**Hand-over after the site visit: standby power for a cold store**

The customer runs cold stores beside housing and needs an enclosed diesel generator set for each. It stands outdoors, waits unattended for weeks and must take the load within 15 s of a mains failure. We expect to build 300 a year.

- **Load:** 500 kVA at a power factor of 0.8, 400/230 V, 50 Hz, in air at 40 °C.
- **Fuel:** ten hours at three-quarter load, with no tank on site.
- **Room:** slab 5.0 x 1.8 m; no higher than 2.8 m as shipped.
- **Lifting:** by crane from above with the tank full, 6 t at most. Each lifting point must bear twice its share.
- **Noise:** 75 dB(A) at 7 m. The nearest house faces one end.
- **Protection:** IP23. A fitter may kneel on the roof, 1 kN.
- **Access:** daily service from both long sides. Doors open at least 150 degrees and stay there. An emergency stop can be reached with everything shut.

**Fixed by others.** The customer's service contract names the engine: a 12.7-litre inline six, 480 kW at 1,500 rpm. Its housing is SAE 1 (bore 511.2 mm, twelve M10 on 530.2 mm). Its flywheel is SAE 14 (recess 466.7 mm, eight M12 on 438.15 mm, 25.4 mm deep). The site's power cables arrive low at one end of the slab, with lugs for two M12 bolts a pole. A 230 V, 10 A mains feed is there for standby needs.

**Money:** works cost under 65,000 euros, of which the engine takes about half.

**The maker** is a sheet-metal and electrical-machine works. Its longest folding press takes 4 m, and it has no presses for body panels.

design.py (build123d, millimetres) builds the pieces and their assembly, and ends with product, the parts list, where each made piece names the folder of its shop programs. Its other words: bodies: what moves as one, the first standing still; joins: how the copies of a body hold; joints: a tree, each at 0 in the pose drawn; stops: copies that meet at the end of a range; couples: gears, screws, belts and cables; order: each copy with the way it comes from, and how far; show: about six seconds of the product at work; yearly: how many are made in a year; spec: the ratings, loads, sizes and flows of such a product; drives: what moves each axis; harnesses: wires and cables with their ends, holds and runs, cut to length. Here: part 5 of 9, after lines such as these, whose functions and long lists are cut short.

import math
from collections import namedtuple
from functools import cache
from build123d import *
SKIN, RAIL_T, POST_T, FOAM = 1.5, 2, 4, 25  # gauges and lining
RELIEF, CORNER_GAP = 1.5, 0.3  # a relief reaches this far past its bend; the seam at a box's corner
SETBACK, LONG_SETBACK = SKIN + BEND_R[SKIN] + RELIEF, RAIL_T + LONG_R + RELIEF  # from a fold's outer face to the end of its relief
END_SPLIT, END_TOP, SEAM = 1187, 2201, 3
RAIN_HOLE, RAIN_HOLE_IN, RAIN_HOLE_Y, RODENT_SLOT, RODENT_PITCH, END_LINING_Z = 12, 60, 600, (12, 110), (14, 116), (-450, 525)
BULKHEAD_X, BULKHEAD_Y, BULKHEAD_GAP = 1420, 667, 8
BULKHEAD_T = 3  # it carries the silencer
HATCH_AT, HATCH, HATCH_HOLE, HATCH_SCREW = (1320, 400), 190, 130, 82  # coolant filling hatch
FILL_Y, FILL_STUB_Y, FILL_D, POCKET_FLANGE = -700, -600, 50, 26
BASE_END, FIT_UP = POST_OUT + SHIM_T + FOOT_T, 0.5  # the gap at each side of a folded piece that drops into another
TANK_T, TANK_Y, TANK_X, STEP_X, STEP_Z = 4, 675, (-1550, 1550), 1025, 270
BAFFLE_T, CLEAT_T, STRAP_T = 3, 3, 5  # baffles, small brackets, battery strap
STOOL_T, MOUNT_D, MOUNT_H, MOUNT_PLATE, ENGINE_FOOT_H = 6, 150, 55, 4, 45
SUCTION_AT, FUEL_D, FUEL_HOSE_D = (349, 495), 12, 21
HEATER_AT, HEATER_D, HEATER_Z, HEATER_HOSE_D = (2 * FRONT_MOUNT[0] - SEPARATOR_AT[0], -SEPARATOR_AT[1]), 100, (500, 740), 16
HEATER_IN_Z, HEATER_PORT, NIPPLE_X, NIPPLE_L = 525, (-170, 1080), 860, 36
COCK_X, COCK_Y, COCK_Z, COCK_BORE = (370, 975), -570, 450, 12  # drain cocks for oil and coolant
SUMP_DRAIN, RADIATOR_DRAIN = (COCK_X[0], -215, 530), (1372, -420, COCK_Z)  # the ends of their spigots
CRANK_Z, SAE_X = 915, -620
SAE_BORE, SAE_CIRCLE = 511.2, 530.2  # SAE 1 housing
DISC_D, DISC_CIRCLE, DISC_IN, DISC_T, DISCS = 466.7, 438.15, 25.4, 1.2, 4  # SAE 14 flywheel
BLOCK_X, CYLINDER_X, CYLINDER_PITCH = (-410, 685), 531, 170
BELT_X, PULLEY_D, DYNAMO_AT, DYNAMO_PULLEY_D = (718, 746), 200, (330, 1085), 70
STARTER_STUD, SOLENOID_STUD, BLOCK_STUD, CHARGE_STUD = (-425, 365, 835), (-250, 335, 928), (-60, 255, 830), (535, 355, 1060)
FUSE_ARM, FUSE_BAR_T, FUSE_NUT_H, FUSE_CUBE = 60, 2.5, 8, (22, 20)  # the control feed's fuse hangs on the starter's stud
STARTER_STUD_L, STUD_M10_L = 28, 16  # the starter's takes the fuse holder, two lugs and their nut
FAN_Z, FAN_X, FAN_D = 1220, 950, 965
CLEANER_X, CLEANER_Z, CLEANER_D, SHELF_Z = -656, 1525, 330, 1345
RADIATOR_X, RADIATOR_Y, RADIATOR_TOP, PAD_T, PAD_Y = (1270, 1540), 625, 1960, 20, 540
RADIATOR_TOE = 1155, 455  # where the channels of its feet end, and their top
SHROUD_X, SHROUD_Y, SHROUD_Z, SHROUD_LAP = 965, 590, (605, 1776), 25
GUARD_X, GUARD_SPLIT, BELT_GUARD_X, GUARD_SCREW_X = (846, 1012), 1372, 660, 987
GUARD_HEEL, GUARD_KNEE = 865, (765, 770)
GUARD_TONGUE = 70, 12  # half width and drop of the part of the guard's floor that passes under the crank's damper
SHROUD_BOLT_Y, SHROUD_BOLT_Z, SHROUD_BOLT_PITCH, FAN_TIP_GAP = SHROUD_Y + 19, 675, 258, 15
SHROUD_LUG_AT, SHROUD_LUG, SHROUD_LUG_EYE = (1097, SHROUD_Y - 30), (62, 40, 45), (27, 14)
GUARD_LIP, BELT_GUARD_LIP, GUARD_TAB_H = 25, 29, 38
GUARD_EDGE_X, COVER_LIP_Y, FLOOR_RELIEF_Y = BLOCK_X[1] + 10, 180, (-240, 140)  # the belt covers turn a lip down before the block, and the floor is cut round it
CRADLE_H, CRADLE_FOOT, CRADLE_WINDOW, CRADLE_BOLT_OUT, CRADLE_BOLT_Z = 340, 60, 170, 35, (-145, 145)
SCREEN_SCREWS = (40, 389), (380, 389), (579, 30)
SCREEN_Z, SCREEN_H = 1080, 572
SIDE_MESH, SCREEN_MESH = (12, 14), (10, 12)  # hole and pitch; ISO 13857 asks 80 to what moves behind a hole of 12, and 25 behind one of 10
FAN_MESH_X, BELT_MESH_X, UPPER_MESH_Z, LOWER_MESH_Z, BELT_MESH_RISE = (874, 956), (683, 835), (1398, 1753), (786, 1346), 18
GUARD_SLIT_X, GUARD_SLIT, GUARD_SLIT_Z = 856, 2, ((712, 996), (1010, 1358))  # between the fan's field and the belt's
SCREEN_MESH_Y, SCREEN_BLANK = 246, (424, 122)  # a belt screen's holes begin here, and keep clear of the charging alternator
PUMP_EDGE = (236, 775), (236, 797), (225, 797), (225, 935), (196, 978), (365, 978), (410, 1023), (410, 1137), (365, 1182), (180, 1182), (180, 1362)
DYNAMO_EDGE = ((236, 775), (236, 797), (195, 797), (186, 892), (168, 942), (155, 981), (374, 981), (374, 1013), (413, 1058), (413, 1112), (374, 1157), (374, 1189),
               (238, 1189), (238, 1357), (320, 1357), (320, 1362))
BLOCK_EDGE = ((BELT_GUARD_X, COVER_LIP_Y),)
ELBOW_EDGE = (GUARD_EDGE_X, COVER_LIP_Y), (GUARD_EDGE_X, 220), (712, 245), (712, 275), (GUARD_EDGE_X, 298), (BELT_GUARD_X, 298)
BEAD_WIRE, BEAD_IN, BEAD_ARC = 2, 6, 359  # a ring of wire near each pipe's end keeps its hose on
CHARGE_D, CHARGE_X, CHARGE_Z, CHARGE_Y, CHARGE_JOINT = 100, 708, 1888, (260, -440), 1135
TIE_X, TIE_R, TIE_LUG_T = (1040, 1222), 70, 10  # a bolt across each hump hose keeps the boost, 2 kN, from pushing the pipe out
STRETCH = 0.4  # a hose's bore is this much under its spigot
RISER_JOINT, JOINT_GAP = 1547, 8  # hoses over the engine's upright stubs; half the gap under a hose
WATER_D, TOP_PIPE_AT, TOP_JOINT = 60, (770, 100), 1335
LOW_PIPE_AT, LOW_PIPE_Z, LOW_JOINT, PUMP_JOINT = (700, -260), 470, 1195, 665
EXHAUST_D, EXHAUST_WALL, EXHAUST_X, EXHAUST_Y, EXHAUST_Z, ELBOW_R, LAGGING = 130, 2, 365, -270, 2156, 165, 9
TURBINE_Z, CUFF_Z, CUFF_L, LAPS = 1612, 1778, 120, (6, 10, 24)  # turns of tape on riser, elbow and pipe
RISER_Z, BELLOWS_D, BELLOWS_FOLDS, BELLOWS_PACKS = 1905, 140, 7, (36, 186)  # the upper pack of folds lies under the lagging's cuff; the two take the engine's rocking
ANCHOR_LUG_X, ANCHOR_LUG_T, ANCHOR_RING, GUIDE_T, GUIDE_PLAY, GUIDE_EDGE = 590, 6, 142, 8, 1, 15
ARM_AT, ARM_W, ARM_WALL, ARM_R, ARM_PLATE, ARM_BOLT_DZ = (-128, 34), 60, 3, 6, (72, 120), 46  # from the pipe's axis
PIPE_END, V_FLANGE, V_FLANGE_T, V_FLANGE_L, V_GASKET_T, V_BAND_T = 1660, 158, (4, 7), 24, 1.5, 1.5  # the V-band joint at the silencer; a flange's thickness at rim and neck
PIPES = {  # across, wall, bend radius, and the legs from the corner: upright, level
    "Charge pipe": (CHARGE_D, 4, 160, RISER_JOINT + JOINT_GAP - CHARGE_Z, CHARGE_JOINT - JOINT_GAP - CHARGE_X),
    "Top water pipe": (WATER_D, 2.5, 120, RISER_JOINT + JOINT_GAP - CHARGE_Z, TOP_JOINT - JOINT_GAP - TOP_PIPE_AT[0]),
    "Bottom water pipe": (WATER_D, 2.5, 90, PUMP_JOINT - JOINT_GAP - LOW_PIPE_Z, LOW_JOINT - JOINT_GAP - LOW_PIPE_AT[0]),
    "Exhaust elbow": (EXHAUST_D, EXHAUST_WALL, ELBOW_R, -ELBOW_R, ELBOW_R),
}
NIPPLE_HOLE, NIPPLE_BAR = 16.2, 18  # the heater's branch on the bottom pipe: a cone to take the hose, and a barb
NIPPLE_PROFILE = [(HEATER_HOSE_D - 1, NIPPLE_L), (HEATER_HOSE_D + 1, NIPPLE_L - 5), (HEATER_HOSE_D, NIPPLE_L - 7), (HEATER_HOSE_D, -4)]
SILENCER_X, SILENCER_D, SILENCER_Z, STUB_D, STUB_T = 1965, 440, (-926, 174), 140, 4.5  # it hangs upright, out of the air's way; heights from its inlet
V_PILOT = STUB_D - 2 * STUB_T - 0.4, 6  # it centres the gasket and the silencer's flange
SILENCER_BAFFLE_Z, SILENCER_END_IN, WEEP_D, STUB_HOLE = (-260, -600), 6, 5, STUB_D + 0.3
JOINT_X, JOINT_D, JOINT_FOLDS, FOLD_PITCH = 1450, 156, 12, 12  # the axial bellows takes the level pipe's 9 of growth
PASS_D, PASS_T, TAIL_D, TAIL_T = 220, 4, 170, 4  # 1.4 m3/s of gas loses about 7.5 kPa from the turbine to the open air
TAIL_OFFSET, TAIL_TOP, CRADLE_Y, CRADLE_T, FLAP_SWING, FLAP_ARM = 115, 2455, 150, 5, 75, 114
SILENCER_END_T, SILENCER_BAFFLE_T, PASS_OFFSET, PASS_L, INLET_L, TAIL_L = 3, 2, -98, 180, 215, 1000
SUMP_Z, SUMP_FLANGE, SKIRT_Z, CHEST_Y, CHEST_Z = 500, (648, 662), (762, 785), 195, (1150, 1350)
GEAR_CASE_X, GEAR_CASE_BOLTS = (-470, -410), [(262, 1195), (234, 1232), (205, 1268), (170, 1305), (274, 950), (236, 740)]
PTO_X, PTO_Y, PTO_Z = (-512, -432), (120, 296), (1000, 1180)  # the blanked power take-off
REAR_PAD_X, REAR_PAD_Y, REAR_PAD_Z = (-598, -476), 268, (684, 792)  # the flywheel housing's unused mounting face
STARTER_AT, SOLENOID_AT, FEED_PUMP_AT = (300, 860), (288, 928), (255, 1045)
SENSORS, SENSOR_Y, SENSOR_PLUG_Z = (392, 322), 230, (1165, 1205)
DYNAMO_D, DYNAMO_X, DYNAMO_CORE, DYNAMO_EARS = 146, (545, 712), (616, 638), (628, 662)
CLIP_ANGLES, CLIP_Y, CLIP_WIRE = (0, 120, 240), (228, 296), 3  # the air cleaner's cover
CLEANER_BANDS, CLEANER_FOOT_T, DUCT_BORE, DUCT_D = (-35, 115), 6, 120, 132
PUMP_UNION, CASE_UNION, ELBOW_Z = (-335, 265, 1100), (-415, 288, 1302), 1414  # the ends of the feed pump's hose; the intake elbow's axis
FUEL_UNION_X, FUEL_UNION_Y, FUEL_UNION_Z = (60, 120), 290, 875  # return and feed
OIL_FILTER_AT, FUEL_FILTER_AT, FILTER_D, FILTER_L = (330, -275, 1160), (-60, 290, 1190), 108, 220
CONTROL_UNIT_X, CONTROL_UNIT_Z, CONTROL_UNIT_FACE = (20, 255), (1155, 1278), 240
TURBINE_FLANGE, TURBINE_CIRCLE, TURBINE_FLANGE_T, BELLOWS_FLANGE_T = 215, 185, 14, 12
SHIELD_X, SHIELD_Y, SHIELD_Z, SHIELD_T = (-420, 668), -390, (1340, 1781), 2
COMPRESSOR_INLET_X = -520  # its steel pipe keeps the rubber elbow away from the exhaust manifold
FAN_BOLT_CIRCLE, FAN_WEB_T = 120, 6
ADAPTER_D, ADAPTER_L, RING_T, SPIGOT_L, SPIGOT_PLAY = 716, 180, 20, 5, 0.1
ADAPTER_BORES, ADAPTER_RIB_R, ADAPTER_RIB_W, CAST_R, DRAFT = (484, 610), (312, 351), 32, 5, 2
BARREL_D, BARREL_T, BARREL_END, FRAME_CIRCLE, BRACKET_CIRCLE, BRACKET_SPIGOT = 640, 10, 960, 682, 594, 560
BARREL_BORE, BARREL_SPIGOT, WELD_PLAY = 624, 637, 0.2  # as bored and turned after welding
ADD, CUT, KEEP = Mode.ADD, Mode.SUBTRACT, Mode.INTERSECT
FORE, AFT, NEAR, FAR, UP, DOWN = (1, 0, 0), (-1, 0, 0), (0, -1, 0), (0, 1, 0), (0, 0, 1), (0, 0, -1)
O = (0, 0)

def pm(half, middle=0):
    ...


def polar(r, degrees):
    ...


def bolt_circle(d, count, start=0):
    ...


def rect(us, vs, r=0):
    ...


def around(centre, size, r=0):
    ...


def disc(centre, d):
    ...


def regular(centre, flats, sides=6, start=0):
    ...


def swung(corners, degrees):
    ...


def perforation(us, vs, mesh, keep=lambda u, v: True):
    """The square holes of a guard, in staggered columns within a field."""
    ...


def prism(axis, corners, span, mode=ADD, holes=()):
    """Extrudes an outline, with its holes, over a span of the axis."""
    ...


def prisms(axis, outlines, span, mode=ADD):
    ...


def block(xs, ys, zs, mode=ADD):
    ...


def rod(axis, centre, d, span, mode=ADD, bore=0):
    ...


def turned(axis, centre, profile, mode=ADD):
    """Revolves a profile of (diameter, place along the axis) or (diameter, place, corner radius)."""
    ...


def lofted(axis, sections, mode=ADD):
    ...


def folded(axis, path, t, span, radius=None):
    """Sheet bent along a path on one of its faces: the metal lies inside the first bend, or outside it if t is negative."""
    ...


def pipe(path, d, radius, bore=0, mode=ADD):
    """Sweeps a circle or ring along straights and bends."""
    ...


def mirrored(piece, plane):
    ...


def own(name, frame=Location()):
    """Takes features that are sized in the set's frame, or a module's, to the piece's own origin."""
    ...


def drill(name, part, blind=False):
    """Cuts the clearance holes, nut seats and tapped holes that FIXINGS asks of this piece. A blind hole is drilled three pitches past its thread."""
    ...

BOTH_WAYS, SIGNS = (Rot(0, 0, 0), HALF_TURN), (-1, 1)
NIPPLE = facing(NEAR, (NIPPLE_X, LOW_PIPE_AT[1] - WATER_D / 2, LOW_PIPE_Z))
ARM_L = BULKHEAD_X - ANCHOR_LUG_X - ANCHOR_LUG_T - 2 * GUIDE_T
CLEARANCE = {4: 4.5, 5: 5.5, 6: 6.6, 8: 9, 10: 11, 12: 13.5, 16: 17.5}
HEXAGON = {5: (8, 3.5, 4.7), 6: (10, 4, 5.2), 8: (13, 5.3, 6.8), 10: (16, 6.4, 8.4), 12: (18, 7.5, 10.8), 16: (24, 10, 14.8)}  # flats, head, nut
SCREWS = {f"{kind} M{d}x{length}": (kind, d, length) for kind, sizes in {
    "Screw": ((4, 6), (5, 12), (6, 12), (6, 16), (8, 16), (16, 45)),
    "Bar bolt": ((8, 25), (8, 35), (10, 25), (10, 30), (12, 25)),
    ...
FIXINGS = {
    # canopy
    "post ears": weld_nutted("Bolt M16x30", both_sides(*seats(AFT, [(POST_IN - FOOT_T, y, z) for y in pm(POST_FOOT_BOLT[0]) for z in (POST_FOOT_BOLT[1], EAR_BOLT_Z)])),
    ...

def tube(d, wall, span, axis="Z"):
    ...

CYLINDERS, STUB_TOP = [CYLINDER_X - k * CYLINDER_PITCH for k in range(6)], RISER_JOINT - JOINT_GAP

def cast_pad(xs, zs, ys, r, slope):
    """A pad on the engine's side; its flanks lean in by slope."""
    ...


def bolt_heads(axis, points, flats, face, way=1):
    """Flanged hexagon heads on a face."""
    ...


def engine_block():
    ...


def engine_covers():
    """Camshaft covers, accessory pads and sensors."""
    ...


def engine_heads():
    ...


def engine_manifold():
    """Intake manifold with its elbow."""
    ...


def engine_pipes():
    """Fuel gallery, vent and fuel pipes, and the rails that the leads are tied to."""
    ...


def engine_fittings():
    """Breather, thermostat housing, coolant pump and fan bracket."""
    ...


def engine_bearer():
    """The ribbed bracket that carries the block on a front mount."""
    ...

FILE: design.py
def engine_starter():
    (y, z), flange = STARTER_AT, GEAR_CASE_X[0]
    ties = [(y + u, z + v) for u, v in (polar(53, 35), polar(53, 215))]
    with BuildPart() as part, own("Engine"):
        turned("X", STARTER_AT, [(0, -170), (104, -170, 12), (104, -345), (110, -345), (110, -358), (88, -360), (88, -440), (116, -442), (116, flange + 8), (96, flange + 4),
                                 (96, -590, 42), (0, -590)])
        prisms("X", [disc(at, 7) for at in ties], (-445, -350))
        prisms("X", [regular(at, 12) for at in ties], (-370, -340))
        turned("X", SOLENOID_AT, [(0, -220), (56, -220, 6), (56, -325), (48, -327), (48, -392, 4), (32, -394), (32, -440), (0, -440)])
        for (x, face, high), long in ((STARTER_STUD, STARTER_STUD_L), (SOLENOID_STUD, STUD_M10_L), (BLOCK_STUD, STUD_M10_L)):
            rod("Y", (x, high), 22, (face - 80, face))
            rod("Y", (x, high), 10, (face, face + long))
    return part.part


def engine_feed_pump():
    (y, z), rear = FEED_PUMP_AT, BLOCK_X[0]
    with BuildPart() as part, own("Engine"):
        turned("X", FEED_PUMP_AT, [(0, rear - 2), (96, rear - 2), (96, rear + 14), (70, rear + 16), (70, rear + 50), (0, rear + 50)])
        bolt_heads("X", [(y + u, z + v) for u, v in bolt_circle(82, 4, 45)], 9, rear + 14)
        prism("X", rect((180, y + 42), pm(38, z), 16), (rear + 50, rear + 118))
        prism("Z", regular(PUMP_UNION[:2], 24), (z + 30, PUMP_UNION[2]))
        unions = (-308, z - 14), (-342, z + 14)
        prisms("Y", [disc(at, 28) for at in unions], (y + 30, y + 54))
        bolt_heads("Y", unions, 17, y + 54)
        pipe([(-342, y + 47, z + 16), (-352, y + 47, z + 34), (PTO_X[1] + 14, y + 47, z + 34), (PTO_X[1] - 8, y + 25, z + 34)], 8, 10)
    return part.part

def engine_rear():
    """Timing case, flywheel housing and air cleaner bracket."""
    crank, (back, face), side = (0, CRANK_Z), GEAR_CASE_X, PTO_Y[1]
    pto_bolts = [(side - 10, z) for z in (PTO_Z[0] + 12, 1105, 1145)] + [(y, PTO_Z[1] - 8) for y in (200, 262)]
    housing_bolts = [(y, CRANK_Z + z) for y, z in bolt_circle(548, 12, 15) if z > -100]
    with BuildPart() as part, own("Engine"):
        prism("X", [(-230, 690, 40), (230, 690, 40), (285, 960, 30), (285, 1170, 30), (165, 1325, 40), (-165, 1325, 40), (-255, 1100, 40)], GEAR_CASE_X)
        fillet(part.faces().sort_by(Axis.X)[0].edges(), 10)
        prisms("X", [disc(at, 26) for at in GEAR_CASE_BOLTS], (back - 4, face - 22))
        bolt_heads("X", GEAR_CASE_BOLTS, 15, back - 4, -1)
        prism("X", rect(PTO_Y, PTO_Z, 24), PTO_X)
        cast_pad((PTO_X[0] + 8, PTO_X[1] - 2), (1028, 1092), (side - 2, side + 12), 4, 4)
        prisms("X", [disc(at, 24) for at in pto_bolts], (PTO_X[0] - 8, PTO_X[1] - 6))
        bolt_heads("X", pto_bolts, 14, PTO_X[0] - 8, -1)
        turned("X", crank, [(0, back + 5), (500, back + 5, 20), (556, -520, 60), (556, SAE_X + 30, 8), (584, SAE_X + 22, 5), (584, SAE_X), (0, SAE_X)])
        prisms("X", [disc(at, 30) for at in housing_bolts], (SAE_X + 10, SAE_X + 62))
        prism("Y", rect(REAR_PAD_X, REAR_PAD_Z, 14), pm(REAR_PAD_Y))
        pad = sum(REAR_PAD_X) / 2, sum(REAR_PAD_Z) / 2
        for q in SIGNS:
            depth = q * (REAR_PAD_Y - 16), q * REAR_PAD_Y
            prisms("Y", [around(pad, (56, 88), 8), *(disc((x, z), 14) for x in pm(44, pad[0]) for z in pm(38, pad[1]))], depth, CUT)
            prism("Y", around(pad, (100, 44), 8), depth, CUT)
        prism("Y", rect((CASE_UNION[0] - 25, CASE_UNION[0]), pm(12, CASE_UNION[2]), 5), (150, CASE_UNION[1] + 12))
        for ys in ((140, 152), (-72, -60)):
            prism("Y", [(-535, 1140), (-600, 1140), (-616, 1292), (-780, 1315), (-780, SHELF_Z), (-535, SHELF_Z), (-535, 1295), (-490, 1270)], ys)
        block((-780, -532), (-72, 152), (SHELF_Z - 12, SHELF_Z))
        # filter heads and fuel unions
        for (x, y, z), half, high, wall in ((OIL_FILTER_AT, 60, 55, -165), (FUEL_FILTER_AT, 55, 45, CHEST_Y - 5)):
            tip = y + math.copysign(half, y)
            prism("Z", [(x - half, wall), (x - half, tip, half - 5), (x + half, tip, half - 5), (x + half, wall)], (z, z + high))
        prism("Z", rect((FUEL_UNION_X[0] - 25, FUEL_UNION_X[1] + 25), (140, FUEL_UNION_Y + 20), 16), (FUEL_UNION_Z + 33, FUEL_UNION_Z + 75))
        prisms("Z", [disc((x, FUEL_UNION_Y), FUEL_D) for x in FUEL_UNION_X], (FUEL_UNION_Z, FUEL_UNION_Z + 35))
    return part.part


def make_engine():
    crank, bearer = (0, CRANK_Z), engine_bearer()
    groups = (engine_block(), engine_covers(), engine_heads(), engine_manifold(), engine_pipes(), engine_fittings(), bearer, mirrored(bearer, Plane.XZ),
              engine_starter(), engine_feed_pump(), engine_rear())
    with BuildPart() as ports, own("Engine"):
        rod("X", crank, SAE_BORE, (SAE_X, SAE_X + 100))  # SAE 1 housing
        rod("X", crank, 100.1, (SAE_X, BLOCK_X[1]))
        prisms("Z", [disc((CHARGE_X, CHARGE_Y[0]), CHARGE_D - 10), disc(TOP_PIPE_AT, WATER_D - 8)], (STUB_TOP - 50, STUB_TOP))
        rod("Z", LOW_PIPE_AT, WATER_D - 8, (PUMP_JOINT, 900))
        prisms("Z", [disc((x, FUEL_UNION_Y), 8) for x in FUEL_UNION_X], (FUEL_UNION_Z, FUEL_UNION_Z + 55))
        prisms("Y", [disc((HEATER_AT[0], HEATER_PORT[1]), COCK_BORE), disc(SUMP_DRAIN[::2], COCK_BORE)], (SUMP_DRAIN[1], -140))
    with BuildPart() as engine:
        add(groups)
        add(ports.part, mode=CUT)
        drill("Engine", engine)
    return engine.part


def pulley_rim(d):
    """The corners of a belt's seat between two low flanges, from the engine outward."""
    a, b = BELT_X
    return [(d + 8, a - 3), (d + 8, a - 0.5), (d, a - 0.5), (d, b + 0.5), (d + 8, b + 0.5), (d + 8, b + 3)]


def make_crankshaft():
    floor, front = SAE_X + DISC_IN, BLOCK_X[1] + 0.2
    with BuildPart() as crank, own("Crankshaft"):
        turned("X", (0, CRANK_Z), [(0, floor + 22), (400, floor + 22), (400, floor), (DISC_D, floor), (DISC_D, floor - 8), (490, floor - 8), (490, SAE_X + 70), (504, SAE_X + 70),
                                   (504, SAE_X + 92), (140, SAE_X + 92), (140, SAE_X + 99.8), (100, SAE_X + 99.8), (100, front), (130, front), (130, front + 5), (290, front + 5),
                                   (290, BELT_X[0] - 3), *pulley_rim(PULLEY_D), (0, BELT_X[1] + 3)])
        drill("Crankshaft", crank)
    return crank.part


def make_fan_pulley():
    with BuildPart() as pulley, own("Fan pulley"):
        turned("X", (0, FAN_Z), [(0, 800.1), (70.2, 800.1), (70.2, 789.9), (50.1, 789.9), (50.1, BELT_X[0] - 3), *pulley_rim(PULLEY_D), (120, BELT_X[1] + 3), (120, 850),
                                 (176, 855, 10), (176, FAN_X, 10), (0, FAN_X)])
        drill("Fan pulley", pulley)
    return pulley.part


def dynamo_ring(radii, wide, angles):
    return [[(DYNAMO_AT[0] + u, DYNAMO_AT[1] + v) for u, v, _ in swung(rect(radii, pm(wide / 2)), a)] for a in angles]


def make_charging_alternator():
    (y, z), (rear, front), (a, b), r = DYNAMO_AT, DYNAMO_X, DYNAMO_CORE, DYNAMO_D / 2
    with BuildPart() as case, own("Charging alternator"):
        turned("X", DYNAMO_AT, [(0, rear), (116, rear, 10), (122, rear + 28), (DYNAMO_D, rear + 34, 8), (DYNAMO_D, a), (DYNAMO_D - 16, a), (DYNAMO_D - 16, b), (DYNAMO_D, b),
                                (DYNAMO_D, front - 34, 16), (70, front - 18), (60, front), (0, front)])
        prisms("X", dynamo_ring((r - 12, r + 2), 7, range(-60, 61, 12)), (b + 7, b + 21), CUT)  # cooling slots
        prisms("X", dynamo_ring((r - 12, r + 2), 7, (-60, -48, -36, -24, 48, 60)), (a - 30, a - 7), CUT)
        prisms("X", dynamo_ring((22, 48), 6, range(15, 290, 30)), (rear, rear + 6), CUT)
        block((b + 2, 690), (y - 76, y - 50), pm(30, z))
        for s in SIGNS:
            prism("Y", rect((DYNAMO_EARS[0] - 16, DYNAMO_EARS[1] + 16), pm(10.5, z + s * 83.5), 8), pm(25, y))
            block((b + 2, DYNAMO_EARS[1] + 10), pm(22, y), (z + s * 60, z + s * 80))
        bolt_heads("Y", [(x, z + dz) for x in DYNAMO_EARS for dz in pm(83.5)], 13, y + 25)
        cast_pad((rear + 12, a - 14), (z - 6, z + 42), (y + 30, y + 76), 3, 3)  # regulator
        prism("Y", rect((rear + 22, a - 22), (z + 2, z + 34), 2), (y + 73, y + 76), CUT)
        prism("X", around((y + 44, z - 36), (26, 24), 4), (rear - 4, rear + 36))  # its socket
        rod("X", CHARGE_STUD[1:], 8, (CHARGE_STUD[0] - 14, CHARGE_STUD[0]))  # output terminal
        rod("X", CHARGE_STUD[1:], 16, (CHARGE_STUD[0], rear + 8))
        turned("X", DYNAMO_AT, [(0, 639.9), (40.2, 639.9), (40.2, 660.1), (20.1, 660.1), (20.1, front), (0, front)], CUT)
    return case.part


def make_charging_stator():
    """The laminations lie bare between the two shells."""
    with BuildPart() as core, own("Charging stator"):
        rod("X", DYNAMO_AT, DYNAMO_D - 3, DYNAMO_CORE, bore=DYNAMO_D - 16)
        prisms("X", dynamo_ring((DYNAMO_D / 2 - 3, DYNAMO_D / 2), 2, range(0, 360, 10)), DYNAMO_CORE, CUT)
    return core.part


def make_charging_pulley():
    with BuildPart() as pulley, own("Charging pulley"):
        turned("X", DYNAMO_AT, [(0, 640), (40, 640), (40, 660), (20, 660), (20, BELT_X[0] - 3), *pulley_rim(DYNAMO_PULLEY_D), (0, BELT_X[1] + 3)])
    return pulley.part


def belt_line(lift):
    """The outline round the three pulleys: its corners are where neighbouring tangents cross."""
    wheels = [(0, CRANK_Z, PULLEY_D / 2 + lift), (*DYNAMO_AT, DYNAMO_PULLEY_D / 2 + lift), (0, FAN_Z, PULLEY_D / 2 + lift)]
    normals = [math.atan2(b[1] - a[1], b[0] - a[0]) - math.acos((a[2] - b[2]) / math.dist(a[:2], b[:2])) for a, b in zip(wheels, wheels[1:] + wheels[:1])]
    return [(y + r * (math.cos(m) + math.cos(n)) / (1 + math.cos(n - m)), z + r * (math.sin(m) + math.sin(n)) / (1 + math.cos(n - m)), r)
            for (y, z, r), m, n in zip(wheels, normals[-1:] + normals[:-1], normals)]


def make_belt():
    with BuildPart() as belt, own("Belt"):
        prism("X", belt_line(4), BELT_X, holes=[belt_line(0)])
    return belt.part


def make_engine_foot():
    with BuildPart() as foot:
        prism("Z", [(-35, -40), (35, -40), (35, 38, 8), (-35, 38, 8)], (0, ENGINE_FOOT_H))
        drill("Engine foot", foot)
    return foot.part


def make_turbocharger():  # with the exhaust manifold, the inlet pipe and the charge duct
    axis = EXHAUST_Y, CLEANER_Z
    with BuildPart() as turbo, own("Turbocharger"):
        turned("X", (-225, 1405), [(0, -360), (84, -360, 25), (84, 570, 25), (0, 570)])
        prisms("Y", [around((CYLINDER_X - k * CYLINDER_PITCH, 1405), (64, 56), 14) for k in range(6)], (-220, -150))
        turned("X", axis, [(0, COMPRESSOR_INLET_X), (DUCT_BORE, COMPRESSOR_INLET_X), (DUCT_BORE, -45), (226, -45, 35), (226, 50, 35), (90, 50), (90, 145), (216, 145, 35), (216, 240, 35), (0, 240)])
        pipe([(235, *axis), (EXHAUST_X, *axis), (EXHAUST_X, EXHAUST_Y, TURBINE_Z - 5)], 126, 68)
        rod("Z", (EXHAUST_X, EXHAUST_Y), TURBINE_FLANGE, (TURBINE_Z - TURBINE_FLANGE_T, TURBINE_Z))
        pipe([(0, EXHAUST_Y, 1436), (0, CHARGE_Y[1], 1436), (CHARGE_X, CHARGE_Y[1], 1436), (CHARGE_X, CHARGE_Y[1], 1495)], 84, 52)
        rod("Z", (CHARGE_X, CHARGE_Y[1]), CHARGE_D, (1490, STUB_TOP))
        rod("Z", (CHARGE_X, CHARGE_Y[1]), CHARGE_D - 10, (1500, STUB_TOP), CUT)
        rod("Z", (EXHAUST_X, EXHAUST_Y), 112, (TURBINE_Z - 20, TURBINE_Z), CUT)
        rod("X", axis, 112, (COMPRESSOR_INLET_X, -40), CUT)
        drill("Turbocharger", turbo)
    return turbo.part


def make_heat_shield():
    """Keeps hands from manifold and turbine; two stays carry it on the block."""
    (rear, front), (low, high) = SHIELD_X, SHIELD_Z
    with BuildPart() as shield, own("Heat shield"):
        prism("Y", [(rear, low), (610, low), (610, 1450), (front, 1450), (front, high), (rear, high)], (SHIELD_Y, SHIELD_Y + SHIELD_T))
        prism("Y", rect((-50, 60), (low - 20, 1490), 15), pm(SHIELD_T, SHIELD_Y), CUT)  # round the charge duct
        prisms("Z", [rect(pm(30, x), (SHIELD_Y, -170)) for x in (-330, 560)], (low, low + 6))
    return shield.part


def make_engine_filter():
    with BuildPart() as can:
        turned("Z", O, [(0, 0), (FILTER_D, 0), (FILTER_D, -FILTER_L, 16), (0, -FILTER_L)])
    return can.part


def make_engine_control_unit():
    with BuildPart() as unit, own("Engine control unit"):
        prism("Y", rect(CONTROL_UNIT_X, CONTROL_UNIT_Z, 10), (CHEST_Y, CONTROL_UNIT_FACE))
        prisms("Y", [rect(pm(3, 45 + 17 * k), (1200, 1268)) for k in range(12)], (CONTROL_UNIT_FACE, CONTROL_UNIT_FACE + 8))  # fins
    return unit.part


def make_feed_fuse():
    (wide, high), post = FUSE_CUBE, (FUSE_ARM, 0)
    with BuildPart() as fuse:
        prism("Z", rect((-wide / 2, FUSE_ARM + wide / 2), pm(wide / 2), 3), (0, FUSE_BAR_T), holes=[disc(O, 10)])
        add(ring_nut(10, HEXAGON[10][0], FUSE_NUT_H))
        prism("Z", around(post, (wide, wide), 3), (-6, FUSE_BAR_T + high))
        rod("Z", post, 8, (0, FUSE_BAR_T + high + 14))  # the insulated stud
    return fuse.part


def make_engine_hose():
    with BuildPart() as hose, own("Engine hose"):
        pipe([PUMP_UNION, (*PUMP_UNION[:2], 1125), (-316, 280, 1200), (-350, *CASE_UNION[1:]), CASE_UNION], 18, 60, 10)
    return hose.part


def make_sensor_plug():
    high = SENSOR_PLUG_Z[1] - SENSOR_PLUG_Z[0]
    with BuildPart() as plug:
        turned("Z", O, [(0, 0), (14, 0), (22, 10, 3), (22, high), (0, high)])
        block(pm(4), (8, 14), (14, high - 4))  # latch
    return plug.part


def make_sensor_lead():
    (a, b), top = SENSORS, SENSOR_PLUG_Z[0]
    with BuildPart() as cable, own("Sensor lead"):
        pipe([(x, SENSOR_Y, z) for x, z in ((a, top), (a, top - 62), (b + 22, top - 62), (b, top - 20), (b, top))], 10, 26)
    return cable.part


def make_fan():
    with BuildPart() as fan:
        turned("Z", O, [(60, 0), (280, 0), (280, -32), (300, -32), (300, 48), (280, 48), (280, FAN_WEB_T), (60, FAN_WEB_T)])
        with PolarLocations(0, 8):
            lofted("X", [(r, [(u, v + 8) for u, v, _ in swung(around(O, (chord, 6)), pitch)]) for r, chord, pitch in ((141, 95, 48), (300, 180, 32), (FAN_D / 2 - 10, 200, 24))])
        drill("Fan", fan)
    return fan.part


def make_air_cleaner():
    foot, toe = SHELF_Z - CLEANER_Z, SHELF_Z - CLEANER_Z + CLEANER_FOOT_T
    with BuildPart() as cleaner:
        turned("Y", O, [(108, -60), (108, -150), (DUCT_BORE, -150), (DUCT_BORE, -100), (310, -100, 25), (310, 235), (CLEANER_D, 238), (CLEANER_D, 290, 8), (290, 296), (282, 330, 10), (0, 330), (0, -60)])
        prism("Y", regular(O, 132, 8, 22.5), (308, 330), CUT)
        turned("Y", O, [(0, 308), (62, 308), (58, 324), (40, 324), (40, 316), (24, 316), (22, 328), (0, 328)])
        turned("Z", (0, 272), [(0, -150), (44, -150), (44, -185), (56, -188), (56, -205), (0, -205)])
        lofted("Z", [(-205, around((0, 272), (48, 44), 18)), (-285, around((0, 272), (52, 8), 3))])  # dust valve
        prisms("Y", [swung(rect((150, CLEANER_D / 2 + 6), pm(5), 2), 90 + a) for a in CLIP_ANGLES], (CLIP_Y[0] + CLIP_WIRE / 2, CLIP_Y[0] + 16))  # the clips pull on these
        prism("Y", around((0, -98), (76, 26), 3), (328.5, 330), CUT)
        for y in CLEANER_BANDS:
            rod("Y", O, 318, pm(16, y))
            prism("Y", [(-124, foot), (124, foot), (124, toe), (85, toe), (85, -120), (-85, -120), (-85, toe), (-124, toe)], pm(16, y))
        drill("Air cleaner", cleaner)
    return cleaner.part


def make_cleaner_clip():
    """A loop of spring wire, from behind its lug on the canister over the cover's rim."""
    (back, front), r = CLIP_Y, (CLEANER_D + CLIP_WIRE) / 2
    half = [(0.5, back, r), (10, back, r), (13, front, r), (13, front, r - 16)]
    with BuildPart() as clip:
        pipe([*half, *[(-x, y, z) for x, y, z in reversed(half)]], CLIP_WIRE, 5)
    return clip.part


def make_air_duct():
    with BuildPart() as duct, own("Air duct"):
        pipe([(CLEANER_X, -110, CLEANER_Z), (CLEANER_X, EXHAUST_Y, CLEANER_Z), (COMPRESSOR_INLET_X + 30, EXHAUST_Y, CLEANER_Z)], DUCT_D, 105, DUCT_BORE - STRETCH)
    return duct.part


# ---------------------------------------------------------------- cooling
def make_radiator():
    (back, front), sole = RADIATOR_X, STEP_Z + PAD_T
    with BuildPart() as radiator, own("Radiator"):
        for q in SIGNS:  # side columns, on their feet
            prism("X", [(q * y, z) for y, z in ((PAD_Y - 30, sole), (RADIATOR_Y, sole), (RADIATOR_Y, 1790), (SHROUD_Y - 10, 1790), (SHROUD_Y - 10, 590), (RADIATOR_Y - 8, 590),
                                               (RADIATOR_Y - 8, sole + 8), (PAD_Y - 30, sole + 8))], RADIATOR_X)
            folded("X", [(q * (PAD_Y + 30), sole), (q * RADIATOR_Y, sole), (q * RADIATOR_Y, RADIATOR_TOE[1]), (q * (PAD_Y + 30), RADIATOR_TOE[1])], 4, (RADIATOR_TOE[0], back))
        prisms("Y", [rect((back, 1425), zs) for zs in ((590, 612), (1770, 1790))], pm(SHROUD_Y))
        block((1344, 1406), pm(561), (1770, 1790), CUT)  # the charge cooler's core hangs here
        block((1425, front - 10), pm(SHROUD_Y), (590, 1790))  # core
        prisms("X", [rect(pm(11, 30 * k), (620, 1760)) for k in range(-18, 19)], (1425, front), CUT)  # air ways between the tubes
        prisms("Y", [rect((1412, front), (1788, RADIATOR_TOP), 4), rect((1412, front), (420, 592), 4)], pm(RADIATOR_Y))  # tanks
        block((1412, 1416), pm(RADIATOR_Y), (sole + 8, 430))
        prism("Y", rect((1275, 1385), (2005, 2085), 12), (-120, 560))  # expansion tank
        prisms("X", [rect(pm(15, y), (1788, 2020)) for y in (-80, 520)], (1277, 1287))
        pipe([(1350, -20, 2010), (1350, -20, 1925), (1415, -20, 1925)], 25, 35)  # its fill pipe
        rod("Z", HATCH_AT, 44, (2085, 2100))
        prisms("Z", [disc(HATCH_AT, 60), around(HATCH_AT, (24, 84), 8)], (2100, 2112))  # pressure cap
        rod("X", (TOP_PIPE_AT[1], CHARGE_Z), WATER_D, (TOP_JOINT + JOINT_GAP, 1415), bore=WATER_D - 6)
        rod("X", (LOW_PIPE_AT[1], LOW_PIPE_Z), WATER_D, (LOW_JOINT + JOINT_GAP, 1415), bore=WATER_D - 6)
        rod("X", RADIATOR_DRAIN[1:], HEATER_HOSE_D, (RADIATOR_DRAIN[0], 1415), bore=COCK_BORE)
        drill("Radiator", radiator)
    return radiator.part


def make_charge_cooler():
    with BuildPart() as cooler, own("Charge cooler"):
        prisms("X", [rect((y - q * (CHARGE_D / 2 - 3), y - q * (TIE_R + 12)), pm(12, CHARGE_Z), 2) for y, q in zip(CHARGE_Y, SIGNS)], (TIE_X[1], TIE_X[1] + FIXINGS["hose tie"].tapped))
        prism("Y", rect((1290, 1335), (1790, 1830), 6), pm(560))
        prism("X", rect(pm(560), (615, 1792)), (1345, 1405), holes=[rect(pm(11, 30 * k), (680, 1750)) for k in range(-18, 19)])  # core
        for y in CHARGE_Y:
            lofted("X", [(1285, around((y, CHARGE_Z), (104, 104), 48)), (1340, rect(pm(62, y), (1792, 1940), 22)), (1408, rect(pm(75, y), (1792, 1900), 14))])
            rod("X", (y, CHARGE_Z), CHARGE_D, (CHARGE_JOINT + JOINT_GAP, 1286), bore=CHARGE_D - 8)
        drill("Charge cooler", cooler)
    return cooler.part


def make_shroud():
    (low, high), face = SHROUD_Z, RADIATOR_X[0] - SKIN
    with BuildPart() as shroud, own("Shroud"):
        folded("Z", [(face, -RADIATOR_Y), (face, -SHROUD_Y), (SHROUD_X, -SHROUD_Y), (SHROUD_X, SHROUD_Y), (face, SHROUD_Y), (face, RADIATOR_Y)], -SKIN, (low + 2 * SKIN, high - 2 * SKIN))
        rod("X", (0, FAN_Z), FAN_D + 2 * FAN_TIP_GAP, pm(5, SHROUD_X), CUT)
        drill("Shroud", shroud)
    return shroud.part


def shroud_lid(name, z):
    """Its three flanges lap inside the shroud, for the spot welds."""
    back, half, lip = SHROUD_X + SKIN, SHROUD_Y - SKIN, z + math.copysign(SHROUD_LAP, FAN_Z - z)
    with BuildPart() as lid, own(name):
        folded("X", [(-half, lip), (-half, z), (half, z), (half, lip)], SKIN, (back + SETBACK, RADIATOR_X[0]))
        folded("Y", [(back, lip), (back, z), (back + 20, z)], SKIN, pm(half - SETBACK))
        drill(name, lid)
    return lid.part


def make_shroud_bottom():
    return shroud_lid("Shroud bottom", SHROUD_Z[0])


def make_shroud_top():
    return shroud_lid("Shroud top", SHROUD_Z[1])


def make_shroud_lug():
    (wide, foot, high), (eye_z, eye) = SHROUD_LUG, SHROUD_LUG_EYE
    with BuildPart() as lug:
        folded("X", [(-foot, 0), (0, 0), (0, high)], CLEAT_T, pm(wide / 2))
        rod("Y", (0, eye_z), eye, (-CLEAT_T, 0), CUT)
    return lug.part


def make_fan_guard():
    (back, front), half, top, low = GUARD_X, SHROUD_Y + SKIN, SHROUD_Z[1] + SKIN, GUARD_SPLIT + 4
    with BuildPart() as guard, own("Fan guard"):
        folded("X", [(-half, low), (-half, top), (half, top), (half, low)], SKIN, (back + SETBACK, front))
        folded("Y", [(back + 20, top), (back, top), (back, top - GUARD_LIP)], SKIN, pm(half - GUARD_LIP - 2))
        for q in SIGNS:
            folded("Z", [(back + 20, q * half), (back, q * half), (back, q * (half - GUARD_LIP))], SKIN, (low, top - SETBACK))
        drill("Fan guard", guard)
        prisms("Y", perforation(FAN_MESH_X, UPPER_MESH_Z, SIDE_MESH), pm(half), CUT)
    return guard.part


def make_fan_screen():
    high = SHROUD_Z[1] - GUARD_SPLIT - 7
    with BuildPart() as screen:
        prism("X", rect((0.5, SHROUD_Y - 2), (0, high)), pm(SKIN / 2), holes=perforation((12, SHROUD_Y - 24), (12, high - 20), SCREEN_MESH) + [disc(at, CLEARANCE[6]) for at in SCREEN_SCREWS])
    return screen.part


def make_guard_side():
    low, y = SHROUD_Z[0] - SKIN, -SHROUD_Y - SKIN / 2
    slope = BELT_MESH_RISE / (BELT_MESH_X[1] - BELT_MESH_X[0])
    holes = [*perforation(FAN_MESH_X, LOWER_MESH_Z, SIDE_MESH), *(rect(pm(GUARD_SLIT / 2, GUARD_SLIT_X), zs) for zs in GUARD_SLIT_Z),
             *perforation(BELT_MESH_X, LOWER_MESH_Z, SIDE_MESH, lambda x, z: z - SIDE_MESH[0] / 2 > LOWER_MESH_Z[0] + slope * (BELT_MESH_X[1] - x))]
    with BuildPart() as side, own("Guard side"):
        prism("Y", [(GUARD_X[1], low), (GUARD_X[1], GUARD_SPLIT), (BELT_GUARD_X, GUARD_SPLIT), (BELT_GUARD_X, GUARD_KNEE[1] + 14), GUARD_KNEE, (GUARD_HEEL, low)], pm(SKIN / 2, y))
        drill("Guard side", side)
        prisms("Y", holes, pm(SKIN, y), CUT)
    return side.part


def belt_screen(name, q, edge):
    (low, high), side = pm(SCREEN_H / 2, SCREEN_Z), SHROUD_Y - SETBACK
    mesh = perforation((SCREEN_MESH_Y, SHROUD_Y - 20), (low + 10, high - 20), SCREEN_MESH, lambda y, z: y > SCREEN_BLANK[0] or abs(z - DYNAMO_AT[1]) > SCREEN_BLANK[1])
    with BuildPart() as screen, own(name):
        folded("Z", [(BELT_GUARD_X + BELT_GUARD_LIP, q * SHROUD_Y), (BELT_GUARD_X, q * SHROUD_Y), (BELT_GUARD_X, q * side)], SKIN, (low, high - 4))
        drill(name, screen)
        prism("X", [(q * y, z) for y, z in ((side, edge[0][1]), *edge, (side, edge[-1][1]))], (BELT_GUARD_X, BELT_GUARD_X + SKIN), holes=[[(q * y, z) for y, z, _ in hole] for hole in mesh])
    return screen.part


def make_belt_screen_near():
    return belt_screen("Belt screen near", -1, PUMP_EDGE)


def make_belt_screen_far():
    return belt_screen("Belt screen far", 1, DYNAMO_EDGE)


def belt_cover(name, q, edge):
    top, front, side, middle, root = GUARD_SPLIT, GUARD_X[0] - 2, SHROUD_Y - SETBACK, 0.5, GUARD_EDGE_X + SETBACK
    plan = (BELT_GUARD_X, side), (front - SETBACK, side), (front - SETBACK, middle), (root, middle), (root, COVER_LIP_Y), *edge
    with BuildPart() as cover, own(name):
        prism("Z", [(x, q * y) for x, y in plan], (top - SKIN, top))
        folded("X", [(q * SHROUD_Y, top - BELT_GUARD_LIP), (q * SHROUD_Y, top), (q * side, top)], SKIN, (BELT_GUARD_X + BELT_GUARD_LIP + SEAM, front - SETBACK))
        folded("Y", [(front - SETBACK, top), (front, top), (front, top - GUARD_LIP)], SKIN, (q * side, q * middle))  # stiffens the free edge
        folded("Y", [(root, top), (GUARD_EDGE_X, top), (GUARD_EDGE_X, top - GUARD_LIP)], SKIN, (q * (COVER_LIP_Y - RELIEF), q * middle))  # keeps fingers from the belt
        drill(name, cover)
    return cover.part


def make_belt_cover_near():
    return belt_cover("Belt cover near", -1, BLOCK_EDGE)


def make_belt_cover_far():
    return belt_cover("Belt cover far", 1, ELBOW_EDGE)


def make_guard_floor():
    low, (knee, high), (half, drop), engine = SHROUD_Z[0] - SKIN, GUARD_KNEE, GUARD_TONGUE, GUARD_EDGE_X
    run = (GUARD_HEEL - knee) / (high - low)
    reliefs = (engine, FLOOR_RELIEF_Y), (LOW_PIPE_AT[0] + 40, pm(40, LOW_PIPE_AT[1]))  # round the block and the pump's inlet
    with BuildPart() as floor, own("Guard floor"):
        folded("Y", [(GUARD_X[1], low), (GUARD_HEEL, low), GUARD_KNEE, (BELT_GUARD_X + 4, high)], SKIN, pm(SHROUD_Y - SETBACK))
        folded("X", [(-SHROUD_Y, high + GUARD_TAB_H), (-SHROUD_Y, high), (SHROUD_Y, high), (SHROUD_Y, high + GUARD_TAB_H)], SKIN, (knee - 50, knee - 8))
        prisms("Z", [rect((BELT_GUARD_X, x), ys) for x, ys in reliefs], pm(5, high), CUT)
        root = knee + 2 * drop * run, high - 2 * drop
        prism("Y", [(root[0] + 20, root[1] + 20 * run), (knee, high + 10), (BELT_GUARD_X, high + 10), (BELT_GUARD_X, root[1] - 20 * run), (root[0] - 20, root[1] - 20 * run)], pm(half + RELIEF), CUT)
        folded("Y", [(GUARD_X[1], low), (GUARD_HEEL, low), (knee + drop * run, high - drop), (engine, high - drop)], SKIN, pm(half))
        drill("Guard floor", floor)
    return floor.part


def bent_pipe(name):
    d, wall, radius, upright, level = PIPES[name]
    with BuildPart() as part:
        pipe([(0, 0, upright), (0, 0, 0), (level, 0, 0)], d, radius, d - 2 * wall)
    return part.part


@cache
def make_charge_pipe():
    return bent_pipe("Charge pipe")


def make_top_water_pipe():
    return bent_pipe("Top water pipe")


def make_bottom_water_pipe():
    with BuildPart() as part:
        add(bent_pipe("Bottom water pipe"))
        with own("Bottom water pipe", NIPPLE):
            rod("Z", O, NIPPLE_HOLE, (-WATER_D / 2, 0), CUT)
    return part.part


def make_heater_nipple():
    with BuildPart() as nipple:
        turned("Z", O, [(COCK_BORE, NIPPLE_PROFILE[0][1]), *NIPPLE_PROFILE, (COCK_BORE, NIPPLE_PROFILE[-1][1])])
    return nipple.part


def hose_bead(d):
    with BuildPart() as bead:
        with BuildSketch(Plane.XZ), Locations(((d + BEAD_WIRE) / 2, 0)):
            Circle(BEAD_WIRE / 2)
        revolve(axis=Axis.Z, revolution_arc=BEAD_ARC)
    return bead.part


def make_charge_bead():
    return hose_bead(CHARGE_D)


def make_water_bead():
    return hose_bead(WATER_D)


def make_hump_hose():
    outside = CHARGE_D + 10
    humps = [corner for z in (-24, 0, 24) for corner in ((outside, z - 10), (outside + 16, z, 7), (outside, z + 10))]
    with BuildPart() as hose:
        turned("Z", O, [(CHARGE_D - STRETCH, -66), (outside, -66), *humps, (outside, 66), (CHARGE_D - STRETCH, 66)])
    return hose.part


def make_charge_hose():
    return tube(CHARGE_D + 10, 5 + STRETCH / 2, pm(45))


def make_water_hose():
    return tube(WATER_D + 10, 5 + STRETCH / 2, pm(45))


def band_clamp(d, wide):
    with BuildPart() as clamp:
        rod("Z", O, d + 2, pm(wide / 2))
        prisms("Z", [disc((u, d / 2 + 4), 14) for u in pm(14)], pm(wide / 2))
        rod("X", (d / 2 + 6, 0), 6, (-20, 34))
        prism("X", regular((d / 2 + 6, 0), 10), (26, 34))
        rod("Z", O, d, pm(wide), CUT)
    return clamp.part


def make_charge_clamp():
    """Two half bands, drawn together by a bolt at each side."""
    d, wide = CHARGE_D + 10, 20
    bolts = [(x, 0) for x in pm(d / 2 + 6)]
    with BuildPart() as clamp:
        rod("Z", O, d + 2, pm(wide / 2))
        prisms("Z", [disc((x, y), 14) for x in pm(d / 2 + 4) for y in pm(14)], pm(wide / 2))
        prisms("Y", [disc(at, 8) for at in bolts], (-28, 34))
        prisms("Y", [regular(at, 13) for at in bolts], (34, 39))
        rod("Z", O, d, pm(wide), CUT)
    return clamp.part


def make_tie_lug():
    with BuildPart() as lug:
        prism("Z", [(0, -14), (TIE_R + 14, -14, 12), (TIE_R + 14, 14, 12), (0, 14)], (0, TIE_LUG_T))
        rod("Z", O, CHARGE_D, (0, TIE_LUG_T), CUT)
        drill("Tie lug", lug)
    return lug.part


def make_tie_bolt():
    return make_bolt(*SCREWS["Tie bolt"][1:])


def make_water_clamp():
    return band_clamp(WATER_D + 10, 16)


def make_filler_clamp():
    return band_clamp(FILL_D + 10, 16)


def make_duct_clamp():
    return band_clamp(DUCT_D, 16)


def make_exhaust_clamp():
    return band_clamp(STUB_D, 22)


def worm_clamp(d):
    with BuildPart() as clamp:
        rod("Z", O, d + 1.4, pm(4.5))
        rod("X", (d / 2 + 4, 0), 9, pm(8))
        prism("X", regular((d / 2 + 4, 0), 7), (8, 14))
        rod("Z", O, d, pm(5), CUT)
    return clamp.part


def make_heater_clamp():
    return worm_clamp(HEATER_HOSE_D + 8)


def make_drain_clamp():
    return make_heater_clamp()


def make_fuel_clamp():
    return worm_clamp(FUEL_HOSE_D)


# ---------------------------------------------------------------- exhaust
def make_exhaust_bellows():
    seat, (lower, upper) = RISER_Z - TURBINE_Z, ([(d, first + k * FOLD_PITCH + dz) for k in range(BELLOWS_FOLDS) for d, dz in ((EXHAUST_D, -5), (BELLOWS_D, -2), (BELLOWS_D, 2), (EXHAUST_D, 5))]
                                                 for first in BELLOWS_PACKS)
    with BuildPart() as bellows:
        turned("Z", O, [(122, 0), (TURBINE_FLANGE, 0), (TURBINE_FLANGE, BELLOWS_FLANGE_T), (EXHAUST_D, BELLOWS_FLANGE_T), *lower, *upper, (EXHAUST_D, seat), (122, seat)])
        drill("Exhaust bellows", bellows)
    return bellows.part


def make_exhaust_riser():
    return tube(EXHAUST_D, EXHAUST_WALL, (0, EXHAUST_Z - ELBOW_R - RISER_Z))


def make_exhaust_elbow():
    return bent_pipe("Exhaust elbow")


def make_exhaust_pipe():
    return tube(EXHAUST_D, EXHAUST_WALL, (0, JOINT_X - EXHAUST_X - ELBOW_R), "X")


def make_anchor_lug():
    (y, z), (wide, high), neck = ARM_AT, ARM_PLATE, EXHAUST_D / 2
    with BuildPart() as lug:
        rod("X", O, ANCHOR_RING, (0, ANCHOR_LUG_T))
        prism("X", [(0, -neck), (y - wide / 2, z - high / 2, 6), (y - wide / 2, z + high / 2, 6), (y + wide / 2, z + high / 2, 6), (0, neck)], (0, ANCHOR_LUG_T))
        rod("X", O, EXHAUST_D + WELD_PLAY, (0, ANCHOR_LUG_T), CUT)
        drill("Anchor lug", lug)
    return lug.part

def make_arm_plate():  # its middle hole vents the arm
    with BuildPart() as plate:
        prism("X", around(O, ARM_PLATE, 6), (0, GUIDE_T), holes=[disc(O, RAIN_HOLE)])
        drill("Arm plate", plate)
    return plate.part


def make_exhaust_arm():
    inside = ARM_W - 2 * ARM_WALL
    with BuildPart() as arm:
        prism("X", around(O, (ARM_W, ARM_W), ARM_R), (0, ARM_L), holes=[around(O, (inside, inside), ARM_R - ARM_WALL)])
    return arm.part


def make_exhaust_guide():  # the silencer's cradles bolt into it through the bulkhead, which lines the pipe up with the inlet
    with BuildPart() as guide:
        prism("X", rect(pm(CRADLE_Y + CRADLE_BOLT_OUT + GUIDE_EDGE), pm(CRADLE_BOLT_Z[1] + GUIDE_EDGE), 10), (-GUIDE_T, 0), holes=[disc(O, EXHAUST_D + 2 * GUIDE_PLAY)])
        drill("Exhaust guide", guide)
    return guide.part


def v_flange():
    """From the neck to the rim and the face, as (diameter, distance behind the face)."""
    return [(STUB_D, V_FLANGE_T[1]), (V_FLANGE, V_FLANGE_T[0]), (V_FLANGE, 0)]


def make_inlet_flange():
    bore = STUB_D - 2 * STUB_T
    with BuildPart() as flange:
        turned("Z", O, [(bore, 0), (bore, V_FLANGE_L), (STUB_D, V_FLANGE_L), *v_flange()])
    return flange.part


def make_exhaust_gasket():
    with BuildPart() as gasket:
        rod("Z", O, V_FLANGE, pm(V_GASKET_T / 2), bore=V_PILOT[0])
    return gasket.part


def make_coupling_clamp():  # its V wedges the two flanges onto the gasket
    (rim, neck), crown = (t + V_GASKET_T / 2 for t in V_FLANGE_T), V_FLANGE + 2
    lip, top = ((d, rim + (neck - rim) * (V_FLANGE - d) / (V_FLANGE - STUB_D)) for d in (STUB_D + 4, crown))
    band = crown + 2 * V_BAND_T
    half, bolt = [top, lip, (lip[0], lip[1] + V_BAND_T), (band, top[1] + V_BAND_T)], band / 2 + 7
    with BuildPart() as clamp:
        turned("Z", O, [*half, *((d, -z) for d, z in reversed(half))])
        rod("Z", O, band + 2, pm(10), bore=band)
        prisms("Z", [disc((u, bolt - 1), 16) for u in pm(14)], pm(10))
        block(pm(3), (0, band), pm(10), CUT)  # open between its two loops
        block((0, 24), (bolt - 3.2, band), pm(3.2), CUT)  # the T-bolt swings out of this fork
        rod("X", (bolt, 0), 6, (-14, 38))
        prism("X", regular((bolt, 0), 10), (22.1, 30))
    return clamp.part


def make_expansion_joint():
    long, bore = PIPE_END - JOINT_X, EXHAUST_D - 2 * EXHAUST_WALL
    folds = [(d, 32 + k * FOLD_PITCH + dz) for k in range(JOINT_FOLDS) for d, dz in ((EXHAUST_D, -4), (JOINT_D, -2), (JOINT_D, 2), (EXHAUST_D, 4))]
    with BuildPart() as joint:
        turned("Z", O, [(bore, 0), (EXHAUST_D, 0), *folds, (EXHAUST_D, long - V_FLANGE_T[1]), *((d, long - z) for d, z in v_flange()),
                        (V_PILOT[0], long), (V_PILOT[0], long + V_PILOT[1] - 1), (V_PILOT[0] - 2, long + V_PILOT[1]), (bore, long + V_PILOT[1])])
    return joint.part


def make_exhaust_lagging():
    outside, low, end, turn = EXHAUST_D + 2 * LAGGING, CUFF_Z - EXHAUST_Z, BULKHEAD_X - GUIDE_T - LAGGING - EXHAUST_X, 90 / LAPS[1]

    def laps(start, stop, count):
        step = (stop - start) / count
        return [(EXHAUST_D, start), *[c for k in range(count) for c in ((outside + 2, start + k * step), (outside - 2, start + (k + 1) * step))], (EXHAUST_D, stop)]

    with BuildPart() as lagging:
        for k in range(LAPS[1]):  # round the elbow the turns lie over and under each other
            with BuildSketch(Pos(ELBOW_R, 0, -ELBOW_R) * Rot(0, k * turn, 0) * Pos(-ELBOW_R, 0, 0)) as section:
                Circle(outside / 2 + (0.5, -1.5)[k % 2])
                Circle(EXHAUST_D / 2, mode=CUT)
            revolve(section.sketch, Axis((ELBOW_R, 0, -ELBOW_R), FAR), turn)
        turned("Z", O, laps(low, -ELBOW_R, LAPS[0]))
        turned("Z", O, [(EXHAUST_D, low), (outside + LAGGING, low), (outside + LAGGING, low + CUFF_L), (EXHAUST_D, low + CUFF_L + 2 * LAGGING)])  # the first turns lie double
        rod("Z", O, STUB_D, (low - 30, low), bore=EXHAUST_D)  # the tape's end, under its band
        turned("X", O, laps(ELBOW_R, end, LAPS[2]))
        rod("Z", O, BELLOWS_D, [TURBINE_Z - EXHAUST_Z + BELLOWS_PACKS[1] + (k - 0.5) * FOLD_PITCH for k in (0, BELLOWS_FOLDS)], CUT)  # it bridges the folds
        with Locations((ANCHOR_LUG_X - EXHAUST_X, 0, 0)):
            add(make_anchor_lug(), mode=CUT)
    return lagging.part


def make_silencer_shell():
    with BuildPart() as shell:
        rod("Z", O, SILENCER_D, SILENCER_Z, bore=SILENCER_D - 2 * SKIN)
        rod("X", O, STUB_HOLE, (-SILENCER_D, 0), CUT)
    return shell.part


def silencer_plate(t, *holes):
    with BuildPart() as plate:
        prism("Z", disc(O, SILENCER_D - 2 * SKIN), pm(t / 2), holes=[disc((x, 0), d) for x, d in holes])
    return plate.part


def make_silencer_end():  # condensate weeps out of it
    return silencer_plate(SILENCER_END_T, (0, WEEP_D))


def make_silencer_top():
    return silencer_plate(SILENCER_END_T, (TAIL_OFFSET, TAIL_D + WELD_PLAY))


def make_silencer_baffle():  # the tail pipe slides in it as it grows
    return silencer_plate(SILENCER_BAFFLE_T, (TAIL_OFFSET, TAIL_D + 2 * FIT_UP), (PASS_OFFSET, PASS_D + WELD_PLAY))


def make_silencer_tube():  # the gas goes down through the three chambers, and up the tail pipe
    return tube(PASS_D, PASS_T, pm(PASS_L / 2))


def make_silencer_inlet():
    return tube(STUB_D, STUB_T, (0, INLET_L), "X")


def make_tail_pipe():
    return tube(TAIL_D, TAIL_T, (-TAIL_L, 0))


def make_silencer_cradle():
    back, shell = BULKHEAD_X + BULKHEAD_T - SILENCER_X, -math.sqrt((SILENCER_D / 2) ** 2 - CRADLE_Y**2)
    with BuildPart() as cradle:
        folded("Z", [(back, -CRADLE_FOOT), (back, 0), (shell, 0)], CRADLE_T, pm(CRADLE_H / 2))
        rod("Y", (back + CRADLE_H / 2, 0), CRADLE_WINDOW, (-CRADLE_T, 0), CUT)
        drill("Silencer cradle", cradle)
    return cradle.part


def make_rain_cap_collar():
    with BuildPart() as collar:
        rod("Z", (FLAP_ARM, 0), TAIL_D + 5, (-48, -22))
        for ys in ((-9, -3.1), (3.1, 9)):
            prism("Y", [(-12, 12, 8), (-12, -48), (35, -48), (35, -22), (12, -22), (12, 12, 8)], ys)
        rod("Y", O, 8, pm(9))
        prism("Y", swung(rect((-36, -24), (-14, -8)), FLAP_SWING), pm(9))  # the lever's stop
        rod("Z", (FLAP_ARM, 0), TAIL_D, (-50, 0), CUT)
    return collar.part


def make_rain_cap_flap():
    with BuildPart() as flap:
        rod("Z", (FLAP_ARM, 0), TAIL_D + 12, (-18, -16))
        prism("Y", [(-60, -8), (40, -8), (48, -16), (FLAP_ARM + 30, -16), (40, 8), (-60, 8)], pm(3), holes=[disc(O, 8.1)])
    return flap.part


# ---------------------------------------------------------------- alternator
ADAPTER_RIBS = [swung(rect(ADAPTER_RIB_R, pm(ADAPTER_RIB_W / 2), 8), a) for a in range(30, 360, 60)]  # between the air outlets
BARREL_START, ADAPTER_RECESS = ADAPTER_L - SPIGOT_L, ADAPTER_L - SPIGOT_L - 1
BARREL_OUTSIDE = [(BARREL_SPIGOT - 2, BARREL_START), (BARREL_SPIGOT, BARREL_START + 1), (BARREL_SPIGOT, ADAPTER_L), (BARREL_D, ADAPTER_L)]
